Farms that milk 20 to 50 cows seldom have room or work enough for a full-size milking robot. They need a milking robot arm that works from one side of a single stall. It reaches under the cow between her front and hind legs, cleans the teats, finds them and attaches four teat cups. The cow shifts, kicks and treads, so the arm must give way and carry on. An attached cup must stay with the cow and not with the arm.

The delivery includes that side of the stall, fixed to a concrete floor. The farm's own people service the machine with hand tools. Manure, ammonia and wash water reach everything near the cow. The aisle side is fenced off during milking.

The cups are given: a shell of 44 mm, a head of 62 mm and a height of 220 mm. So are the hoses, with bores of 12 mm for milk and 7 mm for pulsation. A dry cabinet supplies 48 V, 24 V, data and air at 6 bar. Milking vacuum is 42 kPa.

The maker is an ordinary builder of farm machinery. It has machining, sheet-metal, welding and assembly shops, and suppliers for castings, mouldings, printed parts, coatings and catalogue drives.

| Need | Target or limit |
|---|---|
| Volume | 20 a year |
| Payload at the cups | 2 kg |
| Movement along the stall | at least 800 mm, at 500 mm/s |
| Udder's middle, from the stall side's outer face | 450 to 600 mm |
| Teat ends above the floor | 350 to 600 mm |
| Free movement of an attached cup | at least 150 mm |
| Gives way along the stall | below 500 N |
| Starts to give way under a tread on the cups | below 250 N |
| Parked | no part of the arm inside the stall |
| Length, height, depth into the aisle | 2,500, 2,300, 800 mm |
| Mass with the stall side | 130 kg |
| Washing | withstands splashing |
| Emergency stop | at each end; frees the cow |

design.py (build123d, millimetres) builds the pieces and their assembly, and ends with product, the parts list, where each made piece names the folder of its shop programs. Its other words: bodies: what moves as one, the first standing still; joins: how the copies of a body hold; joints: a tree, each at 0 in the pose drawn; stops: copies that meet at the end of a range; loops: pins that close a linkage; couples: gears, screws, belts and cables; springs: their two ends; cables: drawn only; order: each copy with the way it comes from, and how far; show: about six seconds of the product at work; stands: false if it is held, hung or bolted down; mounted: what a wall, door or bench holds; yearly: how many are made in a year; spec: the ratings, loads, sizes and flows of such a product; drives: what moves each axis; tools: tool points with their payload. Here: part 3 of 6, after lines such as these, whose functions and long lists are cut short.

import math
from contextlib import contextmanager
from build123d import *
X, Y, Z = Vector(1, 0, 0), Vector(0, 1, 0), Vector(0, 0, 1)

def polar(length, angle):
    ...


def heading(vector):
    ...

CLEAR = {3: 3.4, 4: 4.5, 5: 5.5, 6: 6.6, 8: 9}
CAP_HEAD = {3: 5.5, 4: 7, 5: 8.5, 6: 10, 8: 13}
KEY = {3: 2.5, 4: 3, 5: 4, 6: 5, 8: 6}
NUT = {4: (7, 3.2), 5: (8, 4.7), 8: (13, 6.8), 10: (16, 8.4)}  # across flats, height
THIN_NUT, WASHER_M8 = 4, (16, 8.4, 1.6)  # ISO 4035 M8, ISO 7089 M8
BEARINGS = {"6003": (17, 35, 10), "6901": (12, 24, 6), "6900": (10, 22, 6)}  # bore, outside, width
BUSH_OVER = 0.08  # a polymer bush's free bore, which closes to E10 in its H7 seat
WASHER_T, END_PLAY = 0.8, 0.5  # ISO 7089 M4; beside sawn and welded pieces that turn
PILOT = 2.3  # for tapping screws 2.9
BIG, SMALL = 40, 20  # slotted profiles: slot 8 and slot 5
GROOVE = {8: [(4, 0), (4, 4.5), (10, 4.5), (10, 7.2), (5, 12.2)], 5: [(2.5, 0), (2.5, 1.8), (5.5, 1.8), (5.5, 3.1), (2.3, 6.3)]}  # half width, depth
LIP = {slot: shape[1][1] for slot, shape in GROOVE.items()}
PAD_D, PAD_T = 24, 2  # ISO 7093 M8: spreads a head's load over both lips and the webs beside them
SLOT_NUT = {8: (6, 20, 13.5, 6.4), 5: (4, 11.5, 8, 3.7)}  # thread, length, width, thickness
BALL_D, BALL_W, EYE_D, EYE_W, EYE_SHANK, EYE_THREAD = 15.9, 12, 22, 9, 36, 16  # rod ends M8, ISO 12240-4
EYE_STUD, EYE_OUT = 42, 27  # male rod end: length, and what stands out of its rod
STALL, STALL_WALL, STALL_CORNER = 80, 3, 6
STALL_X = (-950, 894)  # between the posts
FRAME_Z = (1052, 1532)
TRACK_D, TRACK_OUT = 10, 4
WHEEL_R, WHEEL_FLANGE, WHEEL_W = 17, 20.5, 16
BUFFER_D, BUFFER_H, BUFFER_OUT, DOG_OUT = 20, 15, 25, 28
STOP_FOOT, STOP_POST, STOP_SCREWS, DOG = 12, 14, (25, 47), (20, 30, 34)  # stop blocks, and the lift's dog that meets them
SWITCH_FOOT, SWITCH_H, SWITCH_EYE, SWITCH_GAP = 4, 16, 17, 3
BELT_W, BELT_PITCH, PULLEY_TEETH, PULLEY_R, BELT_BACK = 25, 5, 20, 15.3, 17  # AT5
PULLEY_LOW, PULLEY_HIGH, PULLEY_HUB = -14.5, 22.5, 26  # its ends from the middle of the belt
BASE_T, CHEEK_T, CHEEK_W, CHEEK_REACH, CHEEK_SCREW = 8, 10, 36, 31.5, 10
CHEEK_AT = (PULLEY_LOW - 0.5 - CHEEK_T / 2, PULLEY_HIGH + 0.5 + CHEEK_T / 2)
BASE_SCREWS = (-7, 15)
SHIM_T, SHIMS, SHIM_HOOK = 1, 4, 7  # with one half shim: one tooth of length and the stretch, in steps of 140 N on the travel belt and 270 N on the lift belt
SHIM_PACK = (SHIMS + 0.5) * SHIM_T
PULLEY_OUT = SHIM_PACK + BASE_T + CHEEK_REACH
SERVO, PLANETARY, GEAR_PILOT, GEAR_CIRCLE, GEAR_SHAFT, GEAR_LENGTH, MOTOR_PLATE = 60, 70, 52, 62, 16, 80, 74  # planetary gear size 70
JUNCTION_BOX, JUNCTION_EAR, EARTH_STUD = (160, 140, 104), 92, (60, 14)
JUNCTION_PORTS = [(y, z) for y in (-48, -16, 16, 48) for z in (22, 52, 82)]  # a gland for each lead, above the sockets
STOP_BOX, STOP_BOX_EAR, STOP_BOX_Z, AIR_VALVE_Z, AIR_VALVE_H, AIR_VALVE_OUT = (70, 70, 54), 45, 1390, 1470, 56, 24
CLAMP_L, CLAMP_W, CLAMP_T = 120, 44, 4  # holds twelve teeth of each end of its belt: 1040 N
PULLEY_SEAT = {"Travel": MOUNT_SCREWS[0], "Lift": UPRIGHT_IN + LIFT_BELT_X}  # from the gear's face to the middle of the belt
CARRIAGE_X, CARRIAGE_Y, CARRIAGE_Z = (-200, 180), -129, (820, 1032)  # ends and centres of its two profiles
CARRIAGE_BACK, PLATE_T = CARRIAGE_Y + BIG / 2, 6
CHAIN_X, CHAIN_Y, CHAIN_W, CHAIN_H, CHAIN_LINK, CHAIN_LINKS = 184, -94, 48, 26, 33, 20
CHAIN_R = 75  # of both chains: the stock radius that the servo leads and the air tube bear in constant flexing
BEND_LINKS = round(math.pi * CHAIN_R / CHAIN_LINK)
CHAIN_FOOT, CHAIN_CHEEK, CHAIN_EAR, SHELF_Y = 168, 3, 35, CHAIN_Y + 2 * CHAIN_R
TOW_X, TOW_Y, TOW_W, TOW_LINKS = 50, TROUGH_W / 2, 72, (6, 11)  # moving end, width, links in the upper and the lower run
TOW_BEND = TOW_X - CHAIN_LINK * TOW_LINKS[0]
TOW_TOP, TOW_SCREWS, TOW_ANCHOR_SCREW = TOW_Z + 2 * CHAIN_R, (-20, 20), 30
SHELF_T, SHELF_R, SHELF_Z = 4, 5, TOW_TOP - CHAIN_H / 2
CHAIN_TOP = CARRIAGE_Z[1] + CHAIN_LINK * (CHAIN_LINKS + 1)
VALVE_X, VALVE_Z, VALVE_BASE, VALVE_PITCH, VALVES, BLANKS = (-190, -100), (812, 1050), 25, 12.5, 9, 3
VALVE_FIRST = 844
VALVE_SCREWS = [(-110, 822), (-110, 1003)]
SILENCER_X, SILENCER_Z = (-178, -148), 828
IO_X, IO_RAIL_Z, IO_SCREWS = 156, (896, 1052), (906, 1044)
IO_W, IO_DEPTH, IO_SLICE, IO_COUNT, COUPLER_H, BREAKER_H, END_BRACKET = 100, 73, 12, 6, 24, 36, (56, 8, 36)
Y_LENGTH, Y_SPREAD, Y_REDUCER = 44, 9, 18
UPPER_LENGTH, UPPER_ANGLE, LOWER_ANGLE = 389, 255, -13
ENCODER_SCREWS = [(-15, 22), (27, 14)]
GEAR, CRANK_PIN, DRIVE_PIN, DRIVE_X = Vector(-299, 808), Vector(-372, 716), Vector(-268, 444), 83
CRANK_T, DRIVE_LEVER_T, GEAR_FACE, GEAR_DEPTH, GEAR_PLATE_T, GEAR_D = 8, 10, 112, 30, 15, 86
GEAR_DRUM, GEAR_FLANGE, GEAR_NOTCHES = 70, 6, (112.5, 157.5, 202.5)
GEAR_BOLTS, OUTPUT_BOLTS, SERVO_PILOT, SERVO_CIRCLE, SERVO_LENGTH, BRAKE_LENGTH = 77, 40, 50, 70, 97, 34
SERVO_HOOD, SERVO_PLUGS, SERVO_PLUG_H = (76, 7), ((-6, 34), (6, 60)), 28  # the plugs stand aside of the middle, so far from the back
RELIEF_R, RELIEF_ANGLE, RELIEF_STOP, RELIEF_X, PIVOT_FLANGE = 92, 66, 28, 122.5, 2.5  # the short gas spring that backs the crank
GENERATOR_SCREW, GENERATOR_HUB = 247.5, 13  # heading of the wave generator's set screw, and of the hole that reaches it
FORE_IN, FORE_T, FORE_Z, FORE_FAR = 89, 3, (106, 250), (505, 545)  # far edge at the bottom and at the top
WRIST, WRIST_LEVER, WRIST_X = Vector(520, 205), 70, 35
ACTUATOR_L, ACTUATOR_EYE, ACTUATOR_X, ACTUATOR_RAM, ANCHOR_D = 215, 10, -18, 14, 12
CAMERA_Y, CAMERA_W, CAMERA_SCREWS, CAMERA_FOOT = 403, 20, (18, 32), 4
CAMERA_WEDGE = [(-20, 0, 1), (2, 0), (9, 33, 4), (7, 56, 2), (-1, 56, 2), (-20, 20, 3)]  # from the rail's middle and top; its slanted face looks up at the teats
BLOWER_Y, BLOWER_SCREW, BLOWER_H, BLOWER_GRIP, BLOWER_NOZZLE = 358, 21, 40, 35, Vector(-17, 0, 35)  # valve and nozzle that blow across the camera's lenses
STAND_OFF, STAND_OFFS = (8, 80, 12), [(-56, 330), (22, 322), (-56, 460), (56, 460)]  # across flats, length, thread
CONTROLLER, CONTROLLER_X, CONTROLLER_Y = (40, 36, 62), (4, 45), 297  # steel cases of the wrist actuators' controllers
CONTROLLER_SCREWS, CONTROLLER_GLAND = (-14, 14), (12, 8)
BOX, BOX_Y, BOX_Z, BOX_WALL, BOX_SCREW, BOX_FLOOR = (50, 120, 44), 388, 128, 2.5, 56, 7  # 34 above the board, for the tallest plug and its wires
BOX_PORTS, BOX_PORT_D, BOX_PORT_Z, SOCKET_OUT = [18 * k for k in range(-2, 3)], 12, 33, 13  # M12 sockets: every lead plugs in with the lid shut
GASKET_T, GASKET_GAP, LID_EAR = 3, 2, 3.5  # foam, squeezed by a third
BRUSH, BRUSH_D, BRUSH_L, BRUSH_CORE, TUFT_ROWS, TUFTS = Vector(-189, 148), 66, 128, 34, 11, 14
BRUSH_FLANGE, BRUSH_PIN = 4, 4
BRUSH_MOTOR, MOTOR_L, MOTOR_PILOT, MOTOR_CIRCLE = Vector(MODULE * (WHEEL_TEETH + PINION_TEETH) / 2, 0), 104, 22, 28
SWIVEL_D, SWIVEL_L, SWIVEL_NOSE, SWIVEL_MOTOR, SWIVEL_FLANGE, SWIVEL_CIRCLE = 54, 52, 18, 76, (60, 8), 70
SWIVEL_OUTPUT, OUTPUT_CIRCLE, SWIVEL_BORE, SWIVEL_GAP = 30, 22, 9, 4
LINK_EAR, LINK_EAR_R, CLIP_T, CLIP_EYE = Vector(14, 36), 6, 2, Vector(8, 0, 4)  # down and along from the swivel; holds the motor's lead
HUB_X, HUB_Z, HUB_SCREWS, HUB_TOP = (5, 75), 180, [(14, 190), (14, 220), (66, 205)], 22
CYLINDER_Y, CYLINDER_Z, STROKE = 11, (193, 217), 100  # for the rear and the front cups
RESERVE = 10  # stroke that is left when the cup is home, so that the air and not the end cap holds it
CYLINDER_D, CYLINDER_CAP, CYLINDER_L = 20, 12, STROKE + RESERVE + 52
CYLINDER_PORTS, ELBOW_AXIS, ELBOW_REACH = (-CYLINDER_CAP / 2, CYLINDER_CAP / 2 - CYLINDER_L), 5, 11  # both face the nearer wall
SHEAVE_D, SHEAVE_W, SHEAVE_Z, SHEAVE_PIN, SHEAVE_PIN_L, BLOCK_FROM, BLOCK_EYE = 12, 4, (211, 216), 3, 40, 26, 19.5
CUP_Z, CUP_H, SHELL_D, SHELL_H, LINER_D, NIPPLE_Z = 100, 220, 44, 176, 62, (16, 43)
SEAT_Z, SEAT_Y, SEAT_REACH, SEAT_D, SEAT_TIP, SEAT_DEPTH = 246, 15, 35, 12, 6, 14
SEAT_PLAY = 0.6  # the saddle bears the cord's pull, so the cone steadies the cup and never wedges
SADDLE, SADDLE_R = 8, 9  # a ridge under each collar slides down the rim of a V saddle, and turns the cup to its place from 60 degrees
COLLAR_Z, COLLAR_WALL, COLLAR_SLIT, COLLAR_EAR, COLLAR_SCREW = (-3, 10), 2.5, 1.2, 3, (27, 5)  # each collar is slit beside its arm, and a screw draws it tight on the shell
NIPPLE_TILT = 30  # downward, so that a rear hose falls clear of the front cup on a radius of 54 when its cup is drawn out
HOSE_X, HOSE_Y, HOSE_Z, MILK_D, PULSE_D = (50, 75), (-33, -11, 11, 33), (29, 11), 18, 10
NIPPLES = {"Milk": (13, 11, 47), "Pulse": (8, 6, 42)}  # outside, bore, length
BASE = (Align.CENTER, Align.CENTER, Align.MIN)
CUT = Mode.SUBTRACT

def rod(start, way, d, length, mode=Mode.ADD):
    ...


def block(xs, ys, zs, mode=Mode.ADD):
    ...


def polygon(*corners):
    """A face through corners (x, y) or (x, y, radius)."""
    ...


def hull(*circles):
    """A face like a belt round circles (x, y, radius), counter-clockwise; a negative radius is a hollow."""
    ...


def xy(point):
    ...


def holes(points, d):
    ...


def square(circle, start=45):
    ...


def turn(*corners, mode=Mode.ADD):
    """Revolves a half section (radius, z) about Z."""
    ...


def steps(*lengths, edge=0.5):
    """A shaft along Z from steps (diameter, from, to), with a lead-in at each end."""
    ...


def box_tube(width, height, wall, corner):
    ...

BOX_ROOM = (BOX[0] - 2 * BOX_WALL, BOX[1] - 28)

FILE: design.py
def make_cup_collar():
    (low, top), (screw, level), slit = COLLAR_Z, COLLAR_SCREW, (SADDLE_R, SADDLE_R + COLLAR_SLIT)
    with BuildPart() as collar:
        extrude(Plane.XY.offset(-SADDLE) * hull((0, 0, SADDLE_R), (SEAT_REACH, 0, SADDLE_R)), SADDLE + top, dir=Z)
        for way in (-1, 1):
            extrude(Plane.YZ * polygon((0, -SADDLE), (way * 20, -SADDLE), (way * 20, 0), (way * SADDLE, 0)), SEAT_REACH + SADDLE_R, both=True, mode=CUT)
        rod((0, 0, low), Z, SHELL_D + 2 * COLLAR_WALL, top - low)
        block((0, screw + 4), (slit[1], slit[1] + COLLAR_EAR), (0, top))
        rod((SEAT_REACH, 0, -SADDLE), Z, SEAT_D - SEAT_PLAY, SADDLE)
        with Locations((SEAT_REACH, 0, -SADDLE - SEAT_DEPTH + 1)):
            Cone((SEAT_TIP - SEAT_PLAY / 2) / 2, (SEAT_D - SEAT_PLAY) / 2, SEAT_DEPTH - 1, align=BASE)
        rod((0, 0, -SADDLE), Z, SHELL_D + 0.1, SADDLE + top, CUT)
        block((0, SEAT_REACH), slit, (low, top), CUT)
        rod((screw, slit[1], level), Y, CLEAR[3], COLLAR_EAR, CUT)
        rod((screw, slit[0], level), -Y, PILOT, 8, CUT)
        rod((SEAT_REACH, 0, top), -Z, 2.6, SADDLE + SEAT_DEPTH + top, CUT)
        rod((SEAT_REACH, 0, 2), Z, 7, top, CUT)  # takes the cord's knot
    return collar.part


def make_hose_guard():
    with BuildPart() as guard:
        Cylinder(SHELL_D / 2 + 2.5, 52, align=BASE)
        extrude(Plane.XZ.offset(11) * polygon((0, 0), (44, 0, 4), (70, 20, 4), (24, 52, 4), (0, 52)), 3, dir=-Y)
        rod((0, 0, 0), Z, SHELL_D + 0.2, 52, CUT)
        block((0, 30), (-10, 10), (3, 52), CUT)
    return guard.part


def make_hose_block():
    start, end = (x - WRIST_X for x in HOSE_X)
    half = HOSE_Y[-1] + 15
    with BuildPart() as part:
        with BuildSketch(Plane.YZ.offset(start)):
            add(polygon((-half, 0), (half, 0), (half, 42, 10), (-half, 42, 10)))
            for z, (d, _, _) in zip(HOSE_Z, NIPPLES.values()):
                holes([(y, z) for y in HOSE_Y], d + 0.4)
        extrude(amount=end - start)
        block((-8, start), (-HUB_TOP - 8, HUB_TOP + 8), (0, 4))
        for y in (-HUB_TOP, HUB_TOP):
            rod((0, y, 0), Z, CLEAR[4], 4, CUT)
    return part.part


# ================================================================ bought parts
def hexagon(flats, start, height, mode=Mode.ADD):
    extrude(Plane.XY.offset(start) * polygon(*(xy(polar(flats / math.sqrt(3), 60 * k)) for k in range(6))), height, mode=mode)


def make_screw(kind, size, length):
    r, key = size / 2, KEY[size] * (1 if kind == "Cap" else 0.5 if kind == "Set" else 0.8)
    tip = [(0, -length), (r - 0.5, -length), (r, 0.5 - length)]
    head, top = {"Cap": ([(r, 0), (CAP_HEAD[size] / 2, 0), (CAP_HEAD[size] / 2, size, size / 10)], size),
                 "Button": ([(r, 0), (0.875 * size, 0), (0.875 * size, 0.2 * size, size / 5), (0.42 * size, 0.55 * size)], 0.55 * size),
                 "Countersunk": ([(r, -0.62 * size), (1.12 * size, 0)], 0), "Set": ([(r, 0)], 0)}[kind]
    with BuildPart() as screw:
        turn(*tip, *head, (0, top))
        hexagon(key, top - 0.4 * size, size, CUT)
    return screw.part


def make_tapping_screw():  # ISO 7049, 2.9 x 9.5
    with BuildPart() as screw:
        turn((0, -9.5), (1.45, -7.5), (1.45, 0), (2.8, 0), (2.8, 2.4, 1.4), (0, 2.4))
        block((-1.4, 1.4), (-0.35, 0.35), (1.2, 3), CUT)
        block((-0.35, 0.35), (-1.4, 1.4), (1.2, 3), CUT)
    return screw.part


def make_shoulder_screw():  # ISO 7379, 8 x 12
    with BuildPart() as screw:
        steps((6, -11, 0), (7.97, 0, 12), (13, 12, 17.5))
        hexagon(4, 14.5, 3, CUT)
    return screw.part


def make_nut(size, thin=False):
    flats, height = NUT[size][0], THIN_NUT if thin else NUT[size][1]
    with BuildPart() as nut:
        hexagon(flats, 0, height)
        turn((size / 2, 0), (flats / 2, 0), (flats * 0.6, flats / 15), (flats * 0.6, height - flats / 15), (flats / 2, height), (size / 2, height), mode=Mode.INTERSECT)
    return nut.part


def make_slot_nut(slot):
    size, length, width, thick = SLOT_NUT[slot]
    half = [(slot / 2 - 0.1, 0.15 * slot), (slot / 2 - 0.1, 0), (width / 2, 0), (width / 2, -0.62 * thick), (width / 2 - 0.38 * thick, -thick)]
    with BuildPart() as nut:
        extrude(Plane.YZ * polygon(*half, *((-y, z) for y, z in reversed(half))), length / 2, both=True)
        rod((0, 0, -thick), Z, size, 2 * thick, CUT)
    return nut.part


def make_sleeve(outside, bore, length):
    with BuildPart() as sleeve:
        Cylinder(outside / 2, length, align=BASE)
        Cylinder(bore / 2, length, align=BASE, mode=CUT)
    return sleeve.part


def make_pin(d, length):
    with BuildPart() as pin:
        steps((d, 0, length), edge=d / 12)
    return pin.part


def make_ring(bearing, outer):
    bore, outside, width = BEARINGS[bearing]
    race = bore + 0.32 * (outside - bore)
    inner, rim = (race / 2 + 0.2, outside / 2) if outer else (bore / 2, race / 2)
    with BuildPart() as ring:
        turn((inner, 0, 0.3), (rim, 0, 0.3), (rim, width, 0.3), (inner, width, 0.3))
    return ring.part


def make_bush(bore, length, wall=1.02):
    inner = (bore + BUSH_OVER) / 2
    with BuildPart() as bush:
        turn((inner, 1 - length), (bore / 2 + wall, 1 - length), (bore / 2 + wall, 0), (bore / 2 + 4, 0), (bore / 2 + 4, 1), (inner, 1))
    return bush.part


def make_track(length):
    with BuildPart() as track:
        leg = [(-1, 3), (-LIP[8] - 2, 3), (-LIP[8] - 2, 3.8), (-LIP[8], 4.4), (-LIP[8], 4), (0, 4), (0, 4.8), (2, 4.8)]  # clamp strip, for slot 8
        extrude(polygon(*leg, *((x, -y) for x, y in reversed(leg))), length)
        rod((TRACK_OUT, 0, 0), Z, TRACK_D, length)
    return track.part


def make_roller_wheel():
    half = WHEEL_W / 2
    with BuildPart() as wheel:
        turn((12.1, -half), (WHEEL_FLANGE, -half, 1), (WHEEL_FLANGE, half, 1), (12.1, half), (12.1, 3.1), (14.1, 3.1), (14.1, -3.1), (12.1, -3.1))
        Torus(WHEEL_R + TRACK_D / 2 + 0.2, TRACK_D / 2 + 0.2, mode=CUT)
    return wheel.part


def make_roller_stud(reach, plate):
    half = WHEEL_W / 2
    with BuildPart() as stud:
        steps((24, -half, -3), (28, -3, 3), (24, 3, half), (18, half, reach), (10, reach, reach + plate + 10))
        hexagon(6, -half, 5, CUT)
    return stud.part


def make_post_plug():
    with BuildPart() as plug:
        with BuildSketch():
            RectangleRounded(STALL, STALL, STALL_CORNER)
        extrude(amount=4)
        extrude(box_tube(STALL - 2 * STALL_WALL + 0.05, STALL - 2 * STALL_WALL + 0.05, 2, STALL_CORNER - STALL_WALL), 16, dir=-Z)
    return plug.part


def make_buffer():
    with BuildPart() as buffer:
        steps((6, -10, 0), (BUFFER_D, 0, BUFFER_H), edge=1)
    return buffer.part


def make_limit_switch():
    with BuildPart() as switch:
        extrude(polygon((-8, -8, 2), (SWITCH_EYE + 8, -8), (SWITCH_EYE + 8, 8), (-8, 8, 2)), SWITCH_FOOT)
        block((SWITCH_EYE - 8, SWITCH_EYE + 8), (-8, 8), (0, SWITCH_H - 1))
        rod((SWITCH_EYE, 0, 0), Z, 14, SWITCH_H)
        rod((0, 0, 0), Z, CLEAR[6], SWITCH_FOOT, CUT)
    return switch.part


def make_pulley(bore, keyed):
    half = BELT_W / 2 + 1
    with BuildPart() as pulley:
        steps((36, PULLEY_LOW, -half), (2 * PULLEY_R, -half, half), (36, half, half + 1), (PULLEY_HUB, half + 1, PULLEY_HIGH), edge=0.3)
        with BuildSketch():
            with PolarLocations(PULLEY_R, PULLEY_TEETH):
                Rectangle(2.2, 2.7)
        extrude(amount=half, both=True, mode=CUT)
        rod((0, 0, PULLEY_LOW), Z, bore, PULLEY_HIGH - PULLEY_LOW, CUT)
        rod((0, 0, PULLEY_HIGH - 4), X, 4, PULLEY_HUB / 2, CUT)
        if keyed:
            block((-bore / 2 - 2.3, 0), (-2.5, 2.5), (PULLEY_LOW, PULLEY_HIGH), CUT)
    return pulley.part


def make_belt(length, toothed):
    with BuildPart() as belt:
        with BuildSketch():
            add(hull((0, 0, BELT_BACK), (length, 0, BELT_BACK)))
            add(hull((0, 0, PULLEY_R), (length, 0, PULLEY_R)), mode=CUT)
            if toothed:  # teeth are drawn on the free run only
                flanks = [(x + dx, dy - PULLEY_R) for x in range(20, round(length) - 20, BELT_PITCH) for dx, dy in ((-1.7, 0), (-1.2, 1.2), (1.2, 1.2), (1.7, 0))]
                add(polygon(*flanks, (flanks[-1][0], -PULLEY_R - 1), (flanks[0][0], -PULLEY_R - 1)))
        extrude(amount=BELT_W / 2, both=True)
    return belt.part


def make_belt_clamp(length, threads):
    belt = BELT_BACK - PULLEY_R
    with BuildPart() as clamp:
        block((-length / 2, length / 2), (-CLAMP_W / 2, CLAMP_W / 2), (0, belt + CLAMP_T))
        block((-length / 2, length / 2), (-BELT_W / 2 - 0.5, BELT_W / 2 + 0.5), (0, belt), CUT)
        with Locations((0, 0, belt)), GridLocations(BELT_PITCH, 0, length // BELT_PITCH, 1):
            Box(2.7, BELT_W + 1, 2.4, mode=CUT)
        for x, y in threads:
            rod((x, y, 0), Z, 4, belt + CLAMP_T, CUT)
    return clamp.part


def servo_case(start, length):
    """A 60 mm servo along +Z, with its power and encoder plugs."""
    half = SERVO / 2
    extrude(Plane.XY.offset(start) * polygon(*((x, y, 4) for x, y in square(SERVO * math.sqrt(2)))), length)
    for x, y in square(SERVO_CIRCLE):
        block((x - 5, x + 5.5) if x > 0 else (x - 5.5, x + 5), (y - 5, y + 5.5) if y > 0 else (y - 5.5, y + 5), (start + 8, start + length), CUT)
    hood, rise = SERVO_HOOD  # over the brake and the encoder
    extrude(Plane.XY.offset(start + length - hood) * polygon((11 - half, 0), (half - 11, 0), (half - 11, half + rise, 3), (11 - half, half + rise, 3)), hood)
    extrude(Plane.XY.offset(start + length - hood - 1) * box_tube(SERVO + 2, SERVO + 2, 1.6, 5), 1, mode=CUT)  # seam
    for x, back in SERVO_PLUGS:
        rod((x, half, start + length - back), Y, 19, rise + 5)
        rod((x, half, start + length - back), Y, 16, SERVO_PLUG_H)


def make_geared_servo():
    with BuildPart() as servo:
        steps((GEAR_PILOT, -5, 0), (PLANETARY, 0, GEAR_LENGTH))
        servo_case(GEAR_LENGTH, SERVO_LENGTH + BRAKE_LENGTH)
        rod((0, 0, -5), Z, 20.2, 25, CUT)
        for x, y in square(GEAR_CIRCLE):
            rod((x, y, 0), Z, 5, 8, CUT)
    return servo.part


def shaft_end(axis):
    return PULLEY_LOW + 0.5 - PULLEY_SEAT[axis]


def make_gear_shaft(axis):
    """Runs through the whole pulley, which an end screw draws against its shoulder."""
    end, shoulder = shaft_end(axis), PULLEY_HIGH - PULLEY_SEAT[axis]
    with BuildPart() as shaft:
        steps((GEAR_SHAFT, end, shoulder), (20, shoulder, 19.9))
        block((-GEAR_SHAFT / 2 - 2, 0), (-2.5, 2.5), (end + 3, end + 31))  # key 5 x 5 x 28
        rod((0, 0, end), Z, 6, 14, CUT)
    return shaft.part


def make_shoulder_servo():
    with BuildPart() as servo:
        rod((0, 0, -3), Z, SERVO_PILOT, 3)
        servo_case(0, SERVO_LENGTH + BRAKE_LENGTH)
        rod((0, 0, -3), Z, 14.2, 11, CUT)
        rod((0, 0, 7.9), Z, 17.2, 52.1, CUT)
        for x, y in square(SERVO_CIRCLE):
            rod((x, y, 0), Z, CLEAR[5], 8, CUT)
    return servo.part


def make_servo_shaft():
    with BuildPart() as shaft:
        steps((14, -30, 8), (17, 8, 59.9))
        block((0, 9), (-2.5, 2.5), (-28, -8))  # key 5 x 5
    return shaft.part


def make_gear_housing():
    drum, flange = GEAR_DRUM / 2, GEAR_DEPTH - GEAR_FLANGE
    with BuildPart() as housing:
        turn((27.1, 1), (drum - 1, 1), (drum, 2), (drum, 9), (drum - 0.6, 9.6), (drum, 10.2), (drum, flange), (GEAR_D / 2, flange, 1), (GEAR_D / 2, GEAR_DEPTH), (SERVO_PILOT / 2, GEAR_DEPTH),
             (SERVO_PILOT / 2, GEAR_DEPTH + 2), (20, GEAR_DEPTH + 2), (20, GEAR_DEPTH - 1), (25.6, GEAR_DEPTH - 1), (25.6, 9.1), (30.1, 9.1), (30.1, 4.9), (27.1, 4.9))
        for x, y in square(GEAR_BOLTS, 0):
            rod((x, y, flange), Z, 5, GEAR_FLANGE, CUT)
        for k in range(12):
            rod(polar(drum, 15 + 30 * k) + Z * 17, -polar(1, 15 + 30 * k), 5, 2, CUT)  # sunk heads of the unit's own screws
    return housing.part


def make_flexspline():
    with BuildPart() as output:
        turn((0, 0), (27, 0), (27, 5), (30, 5), (30, 9), (25.4, 9), (25.4, GEAR_DEPTH - 2), (24.6, GEAR_DEPTH - 2), (24.6, 10), (0, 10))
        for x, y in square(OUTPUT_BOLTS):
            rod((x, y, 0), Z, 5, 10, CUT)
    return output.part


def make_wave_generator():
    hub, screw = GENERATOR_HUB, GEAR_DEPTH + GEAR_PLATE_T / 2
    with BuildPart() as generator:
        turn((7, 12), (hub, 12), (hub, 15), (24.5, 15), (24.5, 23), (hub, 23), (hub, screw + 4), (7, screw + 4))
        block((0, 9.2), (-2.5, 2.5), (12, screw + 4), CUT)
        rod(Z * screw, polar(1, GENERATOR_SCREW), 5, hub, CUT)
    return generator.part


def make_arm_encoder():
    with BuildPart() as encoder:
        extrude(hull((0, 0, 20), *((x, y, 5) for x, y in reversed(ENCODER_SCREWS))), 4)
        rod((0, 0, 0), Z, 40, 19)
        rod((0, 0, 0), Z, 36, 7, CUT)
        for x, y in ENCODER_SCREWS:
            rod((x, y, 0), Z, CLEAR[4], 4, CUT)
    return encoder.part


def make_magnet_screw():
    with BuildPart() as screw:
        steps((6, -12, 0))
        hexagon(10, 0, 4)
    return screw.part


OUTPUT_FACE = -SMALL - FORE_T - SWIVEL_GAP


def make_swivel_drive():
    """From the back of its flange inward; the output runs in its own bearing."""
    (flange, thick), nose = SWIVEL_FLANGE, -SWIVEL_NOSE
    with BuildPart() as case:
        steps((SWIVEL_D, nose, nose + SWIVEL_L), edge=1)
        with BuildSketch():
            RectangleRounded(flange, flange, 4)
            holes(square(SWIVEL_CIRCLE), 4)
        extrude(amount=-thick)
        extrude(polygon((flange / 2 - 1, -42, 3), (SWIVEL_MOTOR, -42, 6), (SWIVEL_MOTOR, 22, 6), (flange / 2 - 1, 22, 3)), SWIVEL_NOSE, dir=-Z)  # flat motor beside the gear
        for d, start, length in ((SWIVEL_OUTPUT + 0.2, 0, 6), (SWIVEL_OUTPUT + 4.2, 6, 5), (SWIVEL_BORE, 0, SWIVEL_L)):
            rod((0, 0, nose + start), Z, d, length, CUT)
    return case.part


def make_swivel_output():
    with BuildPart() as output:
        steps((SWIVEL_OUTPUT, OUTPUT_FACE, 6.1 - SWIVEL_NOSE), (SWIVEL_OUTPUT + 4, 6.1 - SWIVEL_NOSE, 10.9 - SWIVEL_NOSE))
        rod((0, 0, OUTPUT_FACE), Z, SWIVEL_BORE, SWIVEL_L, CUT)
        for x, y in square(OUTPUT_CIRCLE):
            rod((x, y, OUTPUT_FACE), Z, 4, 10, CUT)
    return output.part


def make_grommet(width, height, corner, panel):
    with BuildPart() as grommet:
        for grow, low, high, mode in ((0, 0, panel, Mode.ADD), (1.5, -1.5, 0, Mode.ADD), (1.5, panel, panel + 1.5, Mode.ADD), (-2, -1.5, panel + 1.5, CUT)):
            with BuildSketch(Plane.XY.offset(low)):
                if corner < height / 2:
                    RectangleRounded(width + 2 * grow, height + 2 * grow, corner + grow)
                else:
                    Circle(corner + grow)
            extrude(amount=high - low, mode=mode)
    return grommet.part


def make_box_socket():  # IEC 61076-2-111, M12 power, L-coded
    with BuildPart() as socket:
        steps((BOX_PORT_D, -BOX_WALL - 6, 0), (16, 0, 3), (14, 3, SOCKET_OUT))
        turn((4.1, 4), (6, 4), (6, SOCKET_OUT), (4.1, SOCKET_OUT), mode=CUT)
        block((3, 5), (-0.7, 0.7), (4, SOCKET_OUT), CUT)  # key
    return socket.part


def make_socket_nut():
    with BuildPart() as nut:
        hexagon(15, 0, 3)
        rod((0, 0, 0), Z, BOX_PORT_D, 3, CUT)
    return nut.part


def make_box_gasket():
    with BuildPart() as gasket:
        extrude(box_tube(BOX[0], BOX_ROOM[1] + 2 * BOX_WALL, BOX_WALL, BOX_WALL + 2), GASKET_T)
    return gasket.part


def make_eye_ball():
    with BuildPart() as ball:
        Sphere(BALL_D / 2, rotation=(0, 90, 0))
        block((-BALL_W / 2, BALL_W / 2), (-10, 10), (-10, 10), Mode.INTERSECT)
        rod((-BALL_W, 0, 0), X, 8, 2 * BALL_W, CUT)
    return ball.part


def make_rod_end(male):
    with BuildPart() as end:
        rod((-EYE_W / 2, 0, 0), X, EYE_D, EYE_W)
        if male:
            rod((0, 0, 9), Z, 8, EYE_STUD - 9)
        else:
            turn((0, 9), (4.2, 9), (6.25, 24), (6.25, EYE_SHANK - 5), (0, EYE_SHANK - 5))
            hexagon(14, EYE_SHANK - 5, 5)
            rod((0, 0, EYE_SHANK), -Z, 8, EYE_THREAD, CUT)
        Sphere(BALL_D / 2 + 0.03, rotation=(0, 90, 0), mode=CUT)
    return end.part


LEVEL_STRUT = (22, 10, UPPER_LENGTH - 2 * EYE_SHANK, 182)  # tube, rod, length between the rod ends, length of the tube
DRIVE_STRUT = (19, 8, (DRIVE_PIN - CRANK_PIN).length - 2 * EYE_SHANK, 128)
RELIEF_STRUT = (19, 8, (polar(RELIEF_R, RELIEF_ANGLE) - X * RELIEF_R).length, 64)
STRUT_STUD, STRUT_PISTON = 12, 18  # the piston's back from the tube's mouth


def make_strut_tube(d, rod_d, length, tube, eyes=False, stroke=0):
    start = 9 if eyes else 0
    with BuildPart() as part:
        turn((0, start), (d / 2, start, 2), (d / 2, start + 8), (d / 2 - 0.8, start + 9.5), (d / 2, start + 11), (d / 2, tube, 2), (rod_d / 2 + 0.05, tube), (rod_d / 2 + 0.05, tube - 10),
             (d / 2 - 1.5, tube - 10), (d / 2 - 1.5, start + 12), (0, start + 12))
        if stroke:
            stop = tube - STRUT_PISTON - stroke
            turn((d / 2 - 3, start + 12), (d / 2 - 1.5, start + 12), (d / 2 - 1.5, stop), (d / 2 - 3, stop))
        if eyes:
            strut_eye(0, 1)
        else:
            rod((0, 0, 0), -Z, 8, STRUT_STUD)
    return part.part


def make_strut_rod(d, rod_d, length, tube, eyes=False):
    with BuildPart() as part:
        steps((d - 3.1, tube - STRUT_PISTON, tube - 10), (rod_d, tube - 10, length - 8 * eyes))
        if eyes:
            strut_eye(length, -1)
        else:
            rod((0, 0, length - 1), Z, 8, STRUT_STUD + 1)
    return part.part


def strut_eye(z, way):
    rod((-3, 0, z), X, 15, 6)
    block((-3, 3), (-4, 4), (z, z + 10 * way))
    rod((-3, 0, z), X, 8.1, 6, CUT)


def make_actuator():
    half = ACTUATOR_EYE / 2
    with BuildPart() as case:
        extrude(Plane.XY.offset(14) * polygon((-15, -15, 3), (15, -15, 3), (15, 45, 3), (-15, 45, 3)), 42)
        rod((0, 0, 56), Z, 26, 104)
        rod((0, 30, 56), Z, 28, 78)
        rod((-half, 0, 0), X, 21, ACTUATOR_EYE)
        block((-half, half), (-9, 9), (0, 14))
        rod((-half, 0, 0), X, ANCHOR_D + 0.1, ACTUATOR_EYE, CUT)
        rod((0, 0, 160), -Z, ACTUATOR_RAM + 0.1, 95, CUT)
    return case.part


def make_actuator_rod():
    half = ACTUATOR_EYE / 2
    with BuildPart() as ram:
        rod((0, 0, 90), Z, ACTUATOR_RAM, ACTUATOR_L - 102)
        block((-half, half), (-4.5, 4.5), (ACTUATOR_L - 14, ACTUATOR_L))
        rod((-half, 0, ACTUATOR_L), X, 18, ACTUATOR_EYE)
        rod((-half - 1, 0, ACTUATOR_L), X, 10, ACTUATOR_EYE + 2, CUT)
    return ram.part


def make_actuator_bush():
    with BuildPart() as bush:
        rod((-ACTUATOR_EYE / 2, 0, ACTUATOR_L), X, 10.04, ACTUATOR_EYE)
        rod((-ACTUATOR_EYE / 2, 0, ACTUATOR_L), X, 8.05, ACTUATOR_EYE, CUT)
    return bush.part


def make_cylinder():  # ISO 6432, 16 x 110, short rear cap
    cap, end = CYLINDER_CAP, -CYLINDER_L
    with BuildPart() as cylinder:
        steps((CYLINDER_D, end, end + cap), (17.3, end + cap, -cap), (CYLINDER_D, -cap, 0), (16, 0, 17))
        rod((0, 0, end + cap + 1), Z, 16, CYLINDER_L - 2 * cap - 2, CUT)
        rod((0, 0, -cap - 1), Z, 6.1, 30, CUT)
        for z in CYLINDER_PORTS:
            rod((CYLINDER_D / 2, 0, z), -X, 5, 5, CUT)
    return cylinder.part


def make_cylinder_rod():
    """With its cup at home."""
    front = -CYLINDER_CAP - 1 - STROKE
    with BuildPart() as piston:
        steps((15.9, CYLINDER_CAP + 1 + RESERVE - CYLINDER_L, front), (6, front, 38 + RESERVE))
    return piston.part


def make_cylinder_elbow():
    with BuildPart() as elbow:
        steps((5, -3.5, 0), (7, 0, 9))
        rod((0, 0, ELBOW_AXIS), X, 3, ELBOW_REACH)
        block((-4, 4), (-0.5, 0.5), (8.2, 9), CUT)
    return elbow.part


def make_cord_sheave():
    r, half = SHEAVE_D / 2, SHEAVE_W / 2
    with BuildPart() as sheave:
        turn((SHEAVE_PIN / 2, -half), (r, -half), (r, -1.3), (r - 1.3, 0), (r, 1.3), (r, half), (SHEAVE_PIN / 2, half))
    return sheave.part


def make_cord_block():
    """Its sheave turns on a ball bearing of its own; drawn as one with the cheeks."""
    with BuildPart() as pulley:
        steps((10, 0, 12))
        for way in (-1, 1):
            extrude(Plane.XZ.offset(way * (SHEAVE_W / 2 + 0.3)) * hull((0, 11, 3), (0, BLOCK_EYE, SHEAVE_D / 2 + 1.5)), 1.5, dir=Y * -way)
        rod((0, -3, BLOCK_EYE), Y, 5, 6)
        rod((0, -SHEAVE_W / 2, BLOCK_EYE), Y, SHEAVE_D - 2, SHEAVE_W)
        rod((0, 0, 0), Z, 6, 12, CUT)
    return pulley.part


def make_hose_nipple(kind):
    d, bore, length = NIPPLES[kind]
    with BuildPart() as nipple:
        turn((bore / 2, 0), (d / 2 - 0.4, 0), (d / 2, 0.4), (d / 2, length - 6), (d / 2 + 0.7, length - 5), (d / 2 - 0.3, length), (bore / 2, length))
    return nipple.part


def make_brush_motor():
    with BuildPart() as motor:
        steps((35.8, -MOTOR_L, -28), (34, -28, -26.5), (36, -26.5, 0), (MOTOR_PILOT, 0, 2.5), edge=1)
        rod((0, 0, 2.5), -Z, 8.1, 20, CUT)
        for x, y in square(MOTOR_CIRCLE):
            rod((x, y, 0), -Z, 3, 7, CUT)
    return motor.part


def make_brush_motor_shaft():
    with BuildPart() as shaft:
        steps((8, -17.4, 20))
        block((-4, 4), (3, 5), (5, 20), CUT)
    return shaft.part


def make_brush():
    pitch = BRUSH_L / TUFT_ROWS
    with BuildPart() as brush:
        extrude(polygon(*(xy(polar(BRUSH_CORE / 2, 360 * (k + 0.5) / TUFTS)) for k in range(TUFTS))), BRUSH_L)
        tufts = [polar(1, 360 * k / TUFTS) + Z * pitch * (row + 0.3 + k % 2 * 0.4) for row in range(TUFT_ROWS) for k in range(TUFTS)]
        with Locations(*(Plane(Vector(t.X, t.Y) * (BRUSH_CORE / 2 - 1) + Z * t.Z, z_dir=(t.X, t.Y, 0)) for t in tufts)):
            Cone(2.6, 5.4, (BRUSH_D - BRUSH_CORE) / 2 + 0.5, align=BASE)
        rod((0, 0, 0), Z, BRUSH_CORE - 6, BRUSH_L, CUT)
    return brush.part


def make_brush_core():
    with BuildPart() as core:
        steps((BRUSH_CORE - 6, 0, BRUSH_L), (BRUSH_CORE + 4, BRUSH_L, BRUSH_L + BRUSH_FLANGE), edge=0.8)
        rod((0, 0, 0), Z, 10, BRUSH_L + BRUSH_FLANGE, CUT)
        block((-1.6, 1.6), (-10, 10), (0, BRUSH_PIN + 3), CUT)  # for the driving pin
    return core.part


NIPPLE_WAY = X.rotate(Axis.Y, NIPPLE_TILT)


def make_cup_shell():
    r = SHELL_D / 2
    with BuildPart() as shell:
        turn((0, 0), (r, 0, 4), (r, SHELL_H), (r - 3, SHELL_H), (r - 3, 30), (9, 30), (9, 26), (r - 3, 26), (r - 3, 3), (0, 3))
        for z, (d, _, _) in zip(NIPPLE_Z, NIPPLES.values()):
            root = Vector(r - 3, 0, z)
            rod(root - NIPPLE_WAY * 2, NIPPLE_WAY, d, 24)
            rod(root - NIPPLE_WAY * 4, NIPPLE_WAY, d - 3, 26, CUT)
    return shell.part


def make_cup_liner():
    r, top, skirt, grip = LINER_D / 2, CUP_H, SHELL_H - 18, SHELL_D / 2 - 0.6  # the skirt is stretched over the shell
    with BuildPart() as liner:
        turn((grip, skirt), (r - 3, skirt, 3), (r - 1, top - 32, 3), (r - 3.5, top - 28, 2), (r, top - 23, 3), (r, top - 3, 9), (11, top, 1), (11, top - 3), (r - 7, top - 7, 4),
             (r - 7, top - 22, 4), (11.5, top - 32, 6), (11.5, 60, 20), (6.5, 36, 10), (6.5, 22), (9.35, 22), (9.35, 36, 10), (14, 60, 20), (14, SHELL_H), (grip, SHELL_H))
    return liner.part


def make_camera():
    top, foot = (Vector(x, 0, z) for x, z, _ in CAMERA_WEDGE[-2:])
    inward = Y.cross(top - foot).normalized()
    with BuildPart() as camera:
        extrude(Plane.XZ * polygon(*CAMERA_WEDGE), CAMERA_W / 2, both=True)
        block((-7, 7), (0, CAMERA_SCREWS[1] + 7), (0, CAMERA_FOOT))
        for y in CAMERA_SCREWS:
            rod((0, y, 0), Z, CLEAR[4], CAMERA_FOOT, CUT)
        for part in (0.3, 0.7):
            rod(foot + (top - foot) * part - inward, inward, 11, 2.5, CUT)  # lenses
    return camera.part


def make_blow_valve():
    half, (x, _, z) = BLOWER_SCREW + 9, BLOWER_NOZZLE
    with BuildPart() as valve:
        with BuildSketch():
            RectangleRounded(SMALL, 2 * half, 4)
        extrude(amount=BLOWER_H)
        block((x - 3, 0), (half - 9, half - 3), (z - 3, z + 3))
        rod((x, half - 3, z), Y, 4, 6)
        rod((x, half + 3, z), -Y, 1, 6, CUT)
        rod((0, -half, 12), -Y, 11, 8)  # push-in port
        for y in (-BLOWER_SCREW, BLOWER_SCREW):
            rod((0, y, 0), Z, CLEAR[4], BLOWER_H, CUT)
            rod((0, y, BLOWER_GRIP), Z, 8, BLOWER_H, CUT)
    return valve.part

def make_wrist_controller():
    (width, depth, height), (gland, out) = CONTROLLER, CONTROLLER_GLAND
    with BuildPart() as case:
        with BuildSketch():
            RectangleRounded(width, depth, 1.5)
        extrude(amount=height)
        chamfer(case.edges().group_by(Axis.Z)[-1], 0.6)
        rod((0, 0, 0), -Z, gland, out)
        for x in CONTROLLER_SCREWS:
            rod((x, 0, 0), Z, 4, 8, CUT)
    return case.part


def make_stand_off():
    flats, length, depth = STAND_OFF
    with BuildPart() as post:
        hexagon(flats, 0, length)
        rod((0, 0, 0), Z, 4, depth, CUT)
        rod((0, 0, length), -Z, 4, depth, CUT)
    return post.part


def make_lead_clip():
    """A P clip, from its screw; the lead runs along y."""
    with BuildPart() as clip:
        block((-5, CLIP_EYE.X), (-5, 5), (0, CLIP_T))
        rod(CLIP_EYE - Y * 5, Y, 2 * CLIP_EYE.Z - 1, 10)
        rod(CLIP_EYE - Y * 5, Y, 4, 10, CUT)
        rod((0, 0, 0), Z, CLEAR[4], CLIP_T, CUT)
    return clip.part


def wall_box(size, ear):
    """With two ears for a profile's slot."""
    with BuildSketch() as outline:
        RectangleRounded(*size[:2], 8)
    with BuildPart() as box:
        extrude(outline.sketch, size[2])
        block((-ear - 10, ear + 10), (-12, 12), (0, 4))
        for x in (-ear, ear):
            rod((x, 0, 0), Z, CLEAR[6], 4, CUT)
    return box.part


def make_junction_box():
    length, width, height = JUNCTION_BOX
    with BuildPart() as box:
        add(wall_box(JUNCTION_BOX, JUNCTION_EAR))
        for y, z in JUNCTION_PORTS[:10]:
            rod((-length / 2, y, z), -X, 22, 18)  # keyed socket for one of the cabinet's leads
        for y, z in JUNCTION_PORTS:
            rod((length / 2, y, z), X, 19, 16)  # gland M16
        rod((EARTH_STUD[0], -width / 2, EARTH_STUD[1]), -Y, 6, 10)
        rod((0, width / 2, height / 2), -Y, 22, 30, CUT)
    return box.part


def make_stop_box():
    with BuildPart() as box:
        add(wall_box(STOP_BOX, STOP_BOX_EAR))
        rod((0, -STOP_BOX[1] / 2, STOP_BOX[2] / 2), -Y, 19, 16)  # gland M16
        rod((0, 0, STOP_BOX[2]), -Z, 22, 30, CUT)
        rod((0, 0, STOP_BOX[2] / 2), -Y, 5.5, STOP_BOX[1], CUT)
    return box.part


def make_air_valve():
    """From its screw: the supply's coupling at the side, the push-in port above, the knob in front."""
    with BuildPart() as valve:
        block((-10, AIR_VALVE_H - 12), (-15, 15), (0, 4))
        block((12, AIR_VALVE_H - 12), (-15, 15), (0, 40))
        rod((AIR_VALVE_H - 12, 0, AIR_VALVE_OUT), X, 17, 12)
        rod((28, 15, AIR_VALVE_OUT), Y, 12, 24)
        rod((28, 0, 40), Z, 28, 16)
        rod((0, 0, 0), Z, CLEAR[6], 4, CUT)
    return valve.part


def make_stop_button():
    with BuildPart() as button:
        turn((0, -25), (11, -25), (11, 0), (15, 0), (15, 16), (20, 16), (20, 30, 8), (0, 32))
    return button.part


def chain_bend(centre, start, sweep):
    return [centre + polar(CHAIN_R, start + sweep * k / BEND_LINKS) for k in range(BEND_LINKS + 1)]


def chain_links(joints, width, start=()):
    half = CHAIN_H / 2
    with BuildPart() as chain:
        for x in (-width / 2, width / 2 - 4):
            with BuildSketch(Plane.YZ.offset(x)):
                with Locations(*joints):
                    Circle(half)
                row = [*start, *joints]
                for a, b in zip(row, row[1:]):
                    add(hull((*xy(a), half - 2), (*xy(b), half - 2)))
            extrude(amount=4)
        with BuildSketch(Plane.YZ.offset(-width / 2)):
            with Locations(*(Location((a + b) / 2, heading(b - a)) for a, b in zip(joints[1:], joints[2:-1]))), Locations((0, 3 - half), (0, half - 3)):
                Rectangle(11, 3)
        extrude(amount=width)
    return chain.part


def make_chain():
    """Drawn as it stands; in use its bend rolls along."""
    top, half, wide = CHAIN_TOP - CARRIAGE_Z[1], CHAIN_H / 2, CHAIN_W / 2
    end = SHELF_Z - CARRIAGE_Z[1]
    joints = [Vector(0, CHAIN_LINK * k) for k in range(1, CHAIN_LINKS + 1)] + chain_bend(Vector(CHAIN_R, top), 180, -180) + [Vector(2 * CHAIN_R, end + half)]
    with BuildPart() as chain:
        add(chain_links(joints, CHAIN_W, [Vector(0, 24)]))
        for x in (-wide, wide - 4):
            block((x, x + 4), (-half - 2, 10 - half), (12, 28))
        block((-wide - 2, wide), (CARRIAGE_BACK - CHAIN_Y, CARRIAGE_BACK - CHAIN_Y + 4), (-18, 19))
        rod((CHAIN_FOOT - CHAIN_X, 0, 0), -Y, CLEAR[6], 20, CUT)
    return chain.part


def make_travel_chain():
    """From its moving end, which has a foot for the shelf. Drawn as it lies; in use its bend rolls along."""
    bend, half = Vector(TOW_BEND - TOW_X, -CHAIN_R), CHAIN_H / 2
    joints = [Vector(-CHAIN_LINK * k, 0) for k in range(TOW_LINKS[0])] + chain_bend(bend, 90, 180) + [bend + Vector(CHAIN_LINK * (k + 1), -CHAIN_R) for k in range(TOW_LINKS[1])]
    with BuildPart() as chain:
        add(chain_links(joints, TOW_W))
        block((-TOW_W / 2, TOW_W / 2), (-10, 20), (-half, CHAIN_CHEEK - half))
        for x in TOW_SCREWS:
            rod((x, 0, -half), Z, CLEAR[4], CHAIN_CHEEK, CUT)
    return chain.part


def chain_cheeks(width):
    """They take the pivots of a chain's last link; the pivots are left out."""
    for way in (-1, 1):
        extrude(Plane.YZ.offset(way * (width / 2 + 0.2)) * polygon((-13, 0), (13, 0), (13, CHAIN_H, 10), (-13, CHAIN_H, 10)), CHAIN_CHEEK, dir=X * way)


def make_lift_chain_anchor():
    with BuildPart() as anchor:
        block((-CHAIN_EAR - 7, CHAIN_EAR + 7), (-13, 22), (0, CHAIN_CHEEK))
        block((-CHAIN_W / 2 - 0.2, CHAIN_W / 2 + 0.2), (-13, 14), (0, CHAIN_CHEEK), CUT)
        chain_cheeks(CHAIN_W)
        for x in (-CHAIN_EAR, CHAIN_EAR):
            rod((x, 0, 0), Z, CLEAR[4], CHAIN_CHEEK, CUT)
        for x in range(-15, 16, 10):
            block((x - 2, x + 2), (15, 18), (0, 18))  # comb for the cable ties
    return anchor.part


def make_travel_chain_anchor():
    half = TOW_W / 2 + 0.2 + CHAIN_CHEEK
    with BuildPart() as anchor:
        block((-half, half), (-13, TOW_ANCHOR_SCREW + 26), (0, CHAIN_CHEEK))
        chain_cheeks(TOW_W)
        for x in TOW_SCREWS:
            rod((x, TOW_ANCHOR_SCREW, 0), Z, CLEAR[4], CHAIN_CHEEK, CUT)
            with Locations(Plane((x, TOW_ANCHOR_SCREW, CHAIN_CHEEK), z_dir=-Z)):
                Cone(4.48, CLEAR[4] / 2, 4.48 - CLEAR[4] / 2, align=BASE, mode=CUT)
        for x in range(-30, 31, 10):
            block((x - 1.5, x + 1.5), (TOW_ANCHOR_SCREW + 12, TOW_ANCHOR_SCREW + 26), (0, CHAIN_CHEEK), CUT)  # comb for the cable ties
    return anchor.part


VALVE_W, VALVE_H = VALVE_X[1] - VALVE_X[0], VALVE_Z[1] - VALVE_Z[0]
SLICES = [VALVE_FIRST - VALVE_Z[0] + VALVE_PITCH * (k + 0.5) for k in range(BLANKS + VALVES)]
PORT_X, PORT_OUT = 34, 66


def make_manifold():
    with BuildPart() as manifold:
        block((0, VALVE_W), (0, VALVE_H), (0, VALVE_BASE))
        block((0, 44), (VALVE_H - 42, VALVE_H), (0, 38))
        block((48, VALVE_W), (VALVE_H - 38, VALVE_H + 18), (0, 46))
        for z in (7, 16):
            block((0, 2), (28, VALVE_H - 42), (z, z + 4), CUT)
        for x, z in VALVE_SCREWS:
            rod((x - VALVE_X[0], z - VALVE_Z[0], 0), Z, CLEAR[5], VALVE_BASE, CUT)
        for x in SILENCER_X:
            rod((x - VALVE_X[0], SILENCER_Z - VALVE_Z[0], VALVE_BASE), -Z, 10, 10, CUT)
    return manifold.part


def make_valve_bank():
    with BuildPart() as bank:
        block((4, 62), (SLICES[0], SLICES[-1]), (VALVE_BASE, 30))
        for k, y in enumerate(SLICES):
            block((2, VALVE_W if k < BLANKS else 66), (y - 5.7, y + 5.7), (VALVE_BASE, 46))
            for x in (20, 58):
                rod((x, y, 46), -Z, 6, 2, CUT)
    return bank.part


def make_pilot_bank():
    with BuildPart() as pilots:
        block((66, VALVE_W), (SLICES[BLANKS], SLICES[-1]), (VALVE_BASE, 34))
        for y in SLICES[BLANKS:]:
            block((66, VALVE_W), (y - 5.5, y + 5.5), (VALVE_BASE, 45))
    return pilots.part


def make_fitting_row():
    with BuildPart() as row:
        block((PORT_X - 2, PORT_X + 2), (SLICES[BLANKS], SLICES[-1]), (46, 48))
        for y in SLICES[BLANKS:]:
            rod((PORT_X, y, 46), Z, 10, 14)
            rod((PORT_X + 6, y, PORT_OUT - 8), -X, 11, 24)
    return row.part


def make_valve_head():
    with BuildPart() as head:
        block((0, 44), (VALVE_H - 42, VALVE_H), (38, 44))
        block((43, 47.5), (VALVE_H - 30, VALVE_H - 10), (38, 48))
        block((47, VALVE_W), (VALVE_H - 38, VALVE_H + 18), (46, 56))
        block((0, 44), (VALVE_H - 21.5, VALVE_H - 20.5), (43, 44), CUT)
        block((9, 19), (VALVE_H, VALVE_H + 2), (26, 44))
        rod((14, VALVE_H, 26), Y, 14, 22)
        rod((5, VALVE_H + 20, 26), X, 17, 42)
        rod((38, VALVE_H + 20, 26), Z, 14, 18)
        for x, down, z in ((7, 8, 44), (7, 32, 44), (37, 32, 44), (54, 30, 56), (82, 30, 56)):
            rod((x, VALVE_H - down, z), Z, 5.5, 1.5)  # screw heads
    return head.part


def make_y_connector():
    with BuildPart() as connector:
        rod((0, 0, 0), Z, 17, 20)
        extrude(Plane.XY.offset(18) * hull((-Y_SPREAD, 0, 7), (Y_SPREAD, 0, 7)), 10)
        for x in (-Y_SPREAD, Y_SPREAD):
            rod((x, 0, 24), Z, 17, Y_LENGTH - 24)
        rod((0, -7, 22), Y, 4, 14, CUT)
    return connector.part


def make_silencer():
    with BuildPart() as silencer:
        steps((10, -8, 0), *((18 if k % 2 else 16.4, z, z + (2 if k % 2 else 9)) for k, z in enumerate((0, 9, 11, 20, 22, 31, 33))), (19, 42, 54))
        with PolarLocations(8.2, 8):
            Box(1.2, 1.6, 42, align=BASE)  # ribs of its cage
    return silencer.part


def make_din_rail():  # IEC 60715, 35 x 7.5
    half = [(12.5, 1), (12.5, 7.5), (17.5, 7.5), (17.5, 6.5), (13.5, 6.5), (13.5, 0)]
    with BuildPart() as rail:
        extrude(Plane.XZ * polygon(*half, *((-x, z) for x, z in reversed(half))), IO_RAIL_Z[1] - IO_RAIL_Z[0], dir=Y)
        for z in IO_SCREWS:
            rod((0, z - IO_RAIL_Z[0], 0), Z, CLEAR[4], 1, CUT)
    return rail.part


def rail_module(width, height, depth):
    block((-width / 2, width / 2), (0, height), (3, depth))
    block((-17, 17), (0, height), (3, 7.5), CUT)
    block((-17.5, 17.5), (0, height), (6.5, 7.5), CUT)


def make_terminal():
    with BuildPart() as terminal:
        rail_module(IO_W, IO_SLICE - 0.3, IO_DEPTH)
        with Locations((6, IO_SLICE / 2, IO_DEPTH)), GridLocations(20, 5.4, 4, 2):
            Box(9, 3.6, 8, mode=CUT)
        with Locations((-IO_W / 2, IO_SLICE / 2, 40)), Locations(*((0, 0, z) for z in range(-24, 25, 8))):
            Box(4, 3, 5, mode=CUT)
    return terminal.part


def make_coupler():
    with BuildPart() as coupler:
        rail_module(IO_W, COUPLER_H - 0.3, IO_DEPTH)
        for x in (-22, 14):
            block((x - 8, x + 8), (4, 17), (IO_DEPTH - 12, IO_DEPTH), CUT)
    return coupler.part


def make_end_bracket():
    width, height, depth = END_BRACKET
    with BuildPart() as bracket:
        rail_module(*END_BRACKET)
        with Locations((0, height / 2, depth)), GridLocations(width / 3, 0, 2, 1):
            Box(6, height, 12, mode=CUT)
    return bracket.part


def make_breaker():
    with BuildPart() as breaker:
        rail_module(84, BREAKER_H - 0.3, 50)
        block((-22, 22), (0, BREAKER_H - 0.3), (50, 68))
    return breaker.part


def make_breaker_handle():
    with BuildPart() as handle:
        block((8, 22), (0, BREAKER_H - 0.3), (68, 73))
        for y in (0, BREAKER_H / 2 + 3):  # a toggle for each pole
            block((15, 22), (y, y + BREAKER_H / 2 - 3.3), (73, 81))
    return handle.part


# ================================================================ places, in the order of assembly
places, bodies, joins, order, groups = {}, {"frame": []}, [], [], []
screw_kinds = {}


def at(origin, z=Z, x=None):
    return Location(Plane(origin, x_dir=x, z_dir=z) if x else Plane(origin, z_dir=z))


def point(x, yz):
    yz = Vector(yz)
    return Vector(x, yz.X, yz.Y)


def side(x, yz, angle=0):
    """A plate across the rail, thick toward +x."""
    return at(point(x, yz), X, point(0, polar(1, angle)))


def mirrored(way, x, yz):
    """A plate across the rail on either side, thick away from the middle."""
    return at(point(way * x, yz), X * way, Y * way)


def front(y, x, z):
    return at((x, y, z), -Y, X)


def spot(place, *local):
    return (place * Location(Vector(*local))).position


def axis_of(place, local=Z):
    return spot(place, local) - place.position


def where(copy):
    piece, _, number = copy.rpartition("-")
    return places[piece][int(number) - 1]


def new(body, piece, place):
    places.setdefault(piece, []).append(place)
    copy = f"{piece}-{len(places[piece])}"
    bodies.setdefault(body, []).append(copy)
    return copy


def step(copies, way=None, travel=40, **more):
    (groups[-1] if groups else order).append({"put": copies, **({"from": list(way), "travel": travel} if way is not None else {}), **more})


def put(body, piece, place, way=None, travel=40, join=(), **more):
    """One copy, coming from way; join is (kind, copies...)."""
    copy = new(body, piece, place)
    step([copy], way, travel, **more)
    joins.extend([copy, other, join[0]] for other in join[1:])
    return copy


def put_unit(parts, way=None, travel=40):
    """The parts (body, piece, place) of one bought unit."""
    copies = [new(*part) for part in parts]
    step(copies, way, travel)
    return copies


def actuator(name, place, way):
    _, ram, bush = put_unit([(f"{name} actuator", "Actuator", place), (f"{name} ram", "Actuator ram", place), (f"{name} ram", "Actuator bush", place)], way, 60)
    joins.append([bush, ram, "press"])


@contextmanager
def group(name, way=None, travel=40, **more):
    groups.append([])
    yield
    steps_aside = groups.pop()
    (groups[-1] if groups else order).append({"group": name, "steps": steps_aside})
    step([f"@{name}"], way, travel, **more)


loaded = {}


def put_profile(body, piece, place, length, way=None, travel=40):
    """A slotted profile, with the slot nuts that are slid in from its end beforehand."""
    with group(f"{piece} {len(places.get(piece, [])) + 1} with its nuts", way, travel):
        copy = put(body, piece, place)
        step([], axis_of(place), length + 20)
        loaded[copy] = groups[-1][-1]["put"]
    return copy


def screws(body, kind, size, length, points, out, travel=None):
    piece = f"{kind} screw M{size}x{length}"
    screw_kinds[piece] = (kind, size, length)
    step([new(body, piece, at(p, out)) for p in points], out, travel or length + 2)


def nuts(body, size, points, out):
    step([new(body, f"Nut M{size}", at(p, out)) for p in points], out, 14)


def bolts(body, kind, size, length, points, out, grip):
    screws(body, kind, size, length, points, out)
    nuts(body, size, [Vector(p) - out * grip for p in points], -out)


def into_slot(body, profile, points, out, grip, slot=8, kind="Cap", washer=False):
    """Screws through a piece that is grip thick, into slot nuts."""
    depth = GROOVE[slot][-1][1] - 0.5
    if washer:
        step([new(body, "Washer M4", at(p, out)) for p in points], out, 8)
        points, grip = [Vector(p) + out * WASHER_T for p in points], grip + WASHER_T
    screws(body, kind, SLOT_NUT[slot][0], max(n for n in (6, 8, 10, 12, 14, 16, 18, 20, 22, 25, 30, 35, 40, 45) if n <= grip + depth), points, out)
    loaded[profile] += [new(body, f"Slot nut {slot}", at(Vector(p) - out * (grip + LIP[slot]), out, axis_of(where(profile)))) for p in points]


def through_profile(body, points, out):
    """M8 screws on large washers, through a profile of 40."""
    step([new(body, "Large washer M8", at(p, out)) for p in points], out, 8)
    screws(body, "Cap", 8, 55, [Vector(p) + out * PAD_T for p in points], out)


def locate(body, points, out, *held):
    """Spring pins through a piece into the lips of a profile; points lie on the profile's face."""
    pins = [new(body, "Locating pin", at(Vector(p) - out * LIP[8], out)) for p in points]
    step(pins, out, 18)
    joins.extend([pin, other, "press"] for pin in pins for other in held)


def tapping(body, points, out):
    step([new(body, "Tapping screw", at(p, out)) for p in points], out, 12)


sleeve_kinds = {}


def sleeve(body, outside, bore, length, start, out, way=None, travel=20):
    piece = f"Spacer {outside}x{length:g}"
    sleeve_kinds[piece] = (outside, bore, length)
    return put(body, piece, at(start, out), out if way is None else way, travel)


def bearing(size, outer_body, inner_body, housing, start, out, travel=20):
    """Pressed into its housing from the side out."""
    rings = put_unit([(outer_body, f"Bearing {size} outer ring", at(start, out)), (inner_body, f"Bearing {size} inner ring", at(start, out))], out, travel)
    joins.append([rings[0], housing, "press"])
    return rings[1]


def end_screw(body, washer, start, out):
    put(body, washer, at(start, out), out, 20)
    screws(body, "Button", 6, 12, [Vector(start) + out * 2], out)


def buffer_stop(body, profile, place):
    out, inward = axis_of(place), axis_of(place, -X)
    put(body, "Stop block", place * Rot(90, 0, 0) * Pos(0, 0, -BUFFER_D / 2), out, 12)
    into_slot(body, profile, [spot(place, x, 0, STOP_FOOT) for x in STOP_SCREWS], out, STOP_FOOT)
    return put(body, "Buffer", at(spot(place, 0, 0, BUFFER_OUT), inward), inward, 12)


def limit_switch(body, profile, place, raised=0):
    """place: on the profile's face under the switch's eye."""
    out, foot = axis_of(place), place * Pos(-SWITCH_EYE, 0, raised)
    if raised:
        sleeve(body, 16, CLEAR[6], raised, spot(foot, 0, 0, -raised), out)
    put(body, "Limit switch", foot, out, 12)
    into_slot(body, profile, [spot(foot, 0, 0, SWITCH_FOOT)], out, SWITCH_FOOT + raised)


def set_screw(body, pulley_place, bore):
    screws(body, "Set", 4, (PULLEY_HUB - bore) // 2, [spot(pulley_place, PULLEY_HUB / 2, 0, PULLEY_HIGH - 4)], axis_of(pulley_place, X), 34)


def idler(body, name, place):
    """The belt's return pulley between two cheeks. place: on the profile's face, X along the pulley's axis."""
    out, along, seat = axis_of(place), axis_of(place, X), place * Pos(0, 0, SHIM_PACK)
    put(body, "Half shim", place, out, 6)
    for k in range(SHIMS):
        put(body, "Belt shim", place * Pos(0, 0, (k + 0.5) * SHIM_T), out, 6)
    centre = at(spot(place, 0, 0, PULLEY_OUT), along, out)
    with group(f"{name} fork", out, 20):
        for k, (level, way) in enumerate(zip(CHEEK_AT, (1, -1)), 1):
            with group(f"{name} cheek {k}", None if way > 0 else along, 12):
                cheek = put(body, "Pulley cheek", at(spot(place, level - way * CHEEK_T / 2, 0, PULLEY_OUT), along * way, out))
                ring = bearing("6900", body, name, cheek, spot(place, level + way * (CHEEK_T / 2 - BEARINGS["6900"][2]), 0, PULLEY_OUT), along * way)
            if way > 0:
                shaft = put(name, "Idler shaft", centre, along, 12)
                pulley = put(name, "Idler pulley", centre, along, 50)
                set_screw(name, centre, BEARINGS["6900"][0])
            joins.append([shaft, ring, "press"])
        put(body, "Pulley base", seat, -out, 10)
        screws(body, "Countersunk", 4, 20, [spot(seat, level, y, 0) for level in CHEEK_AT for y in (-CHEEK_SCREW, CHEEK_SCREW)], -out)
    screws(body, "Cap", 6, 40, [spot(place, x, 0, GROOVE[8][-1][1] - BIG) for x in BASE_SCREWS], -out)
    return pulley


def belt_drive(body, name, piece, face, centre, plate):
    """A geared servo on its plate, and the pulley on its shaft."""
    out = axis_of(face)
    put_unit([(body, piece, face), (name, f"{piece} shaft", face)], out, 60)
    screws(body, "Cap", 5, plate + 6, [spot(face, x, y, -plate) for x, y in square(GEAR_CIRCLE)], -out)
    place = at(centre, out, axis_of(face, X))
    pulley = put(name, "Drive pulley", place, -out, 42)
    set_screw(name, place, GEAR_SHAFT)
    end_screw(name, "Axle washer", spot(place, 0, 0, PULLEY_LOW), -out)
    return pulley


rollers = []


def roller(body, axis, centre, reach, plate, track):
    place, name = at(centre, -Y, X), f"roller {len(rollers) + 1}"
    _, wheel = put_unit([(body, f"{axis.title()} roller stud", place), (name, f"{axis.title()} roller", place)], Y, 30)
    nuts(body, 10, [spot(place, 0, 0, reach + plate)], -Y)
    rollers.append((name, body, axis, centre, wheel, track))


def rod_end(body, ball_body, piece, centre, along):
    place = at(centre, along, X)
    return put_unit([(body, piece, place), (ball_body, f"{piece} ball", place)], -along, 20)


def strut(body, piece, ends, ball_bodies, way, travel):
    along = (ends[1] - ends[0]).normalized()
    with group(body, way, travel):
        place = at(ends[0] + along * EYE_SHANK, along, X)
        put_unit([(body, f"{piece} tube", place), (body, f"{piece} rod", place)])
        for centre, ball_body, inward in zip(ends, ball_bodies, (along, -along)):
            rod_end(body, ball_body, "Rod end", centre, inward)


def link(body, piece, ends, ball_bodies, way, travel):
    along = (ends[1] - ends[0]).normalized()
    with group(body, way, travel):
        put(body, piece, at(ends[0] + along * EYE_OUT, along, X))
        for centre, ball_body, inward in zip(ends, ball_bodies, (along, -along)):
            with group(f"{body} end at {ball_body}", -inward, 20):
                rod_end(body, ball_body, "Male rod end", centre, inward)
                step([new(body, "Nut M8", at(centre + inward * EYE_OUT, -inward, Z.cross(X) if abs(inward.Z) > 0.99 else inward.cross(X)))], inward, 24)


# The belts, the crank and the levers run open, so the robot's side of the stall is fenced off in use
# Every screw and nut is set with a medium thread locker, and every ball bearing is stainless and sealed on both sides

# ---- stall side
FRAME, TRAVEL_CAR, LIFT_CAR, ARM, FOREARM, WRIST_BODY, CARRIER = "frame", "travel carriage", "lift carriage", "upper arm", "forearm", "wrist", "carrier"
tail_post = put(FRAME, "Stall post", at((STALL_X[0] - STALL / 2, STALL / 2, 0), Z, X))
beams = [put(FRAME, piece, at((STALL_X[0], STALL / 2, z), X, -Y), X, 20, ("weld", tail_post)) for piece, z in (("Lower beam", FRAME_Z[0] + STALL / 2), ("Upper beam", FRAME_Z[1] - STALL / 2))]
head_post = put(FRAME, "Stall post", at((STALL_X[1] + STALL / 2, STALL / 2, 0), Z, X), X, 20, ("weld", *beams))  # TIG
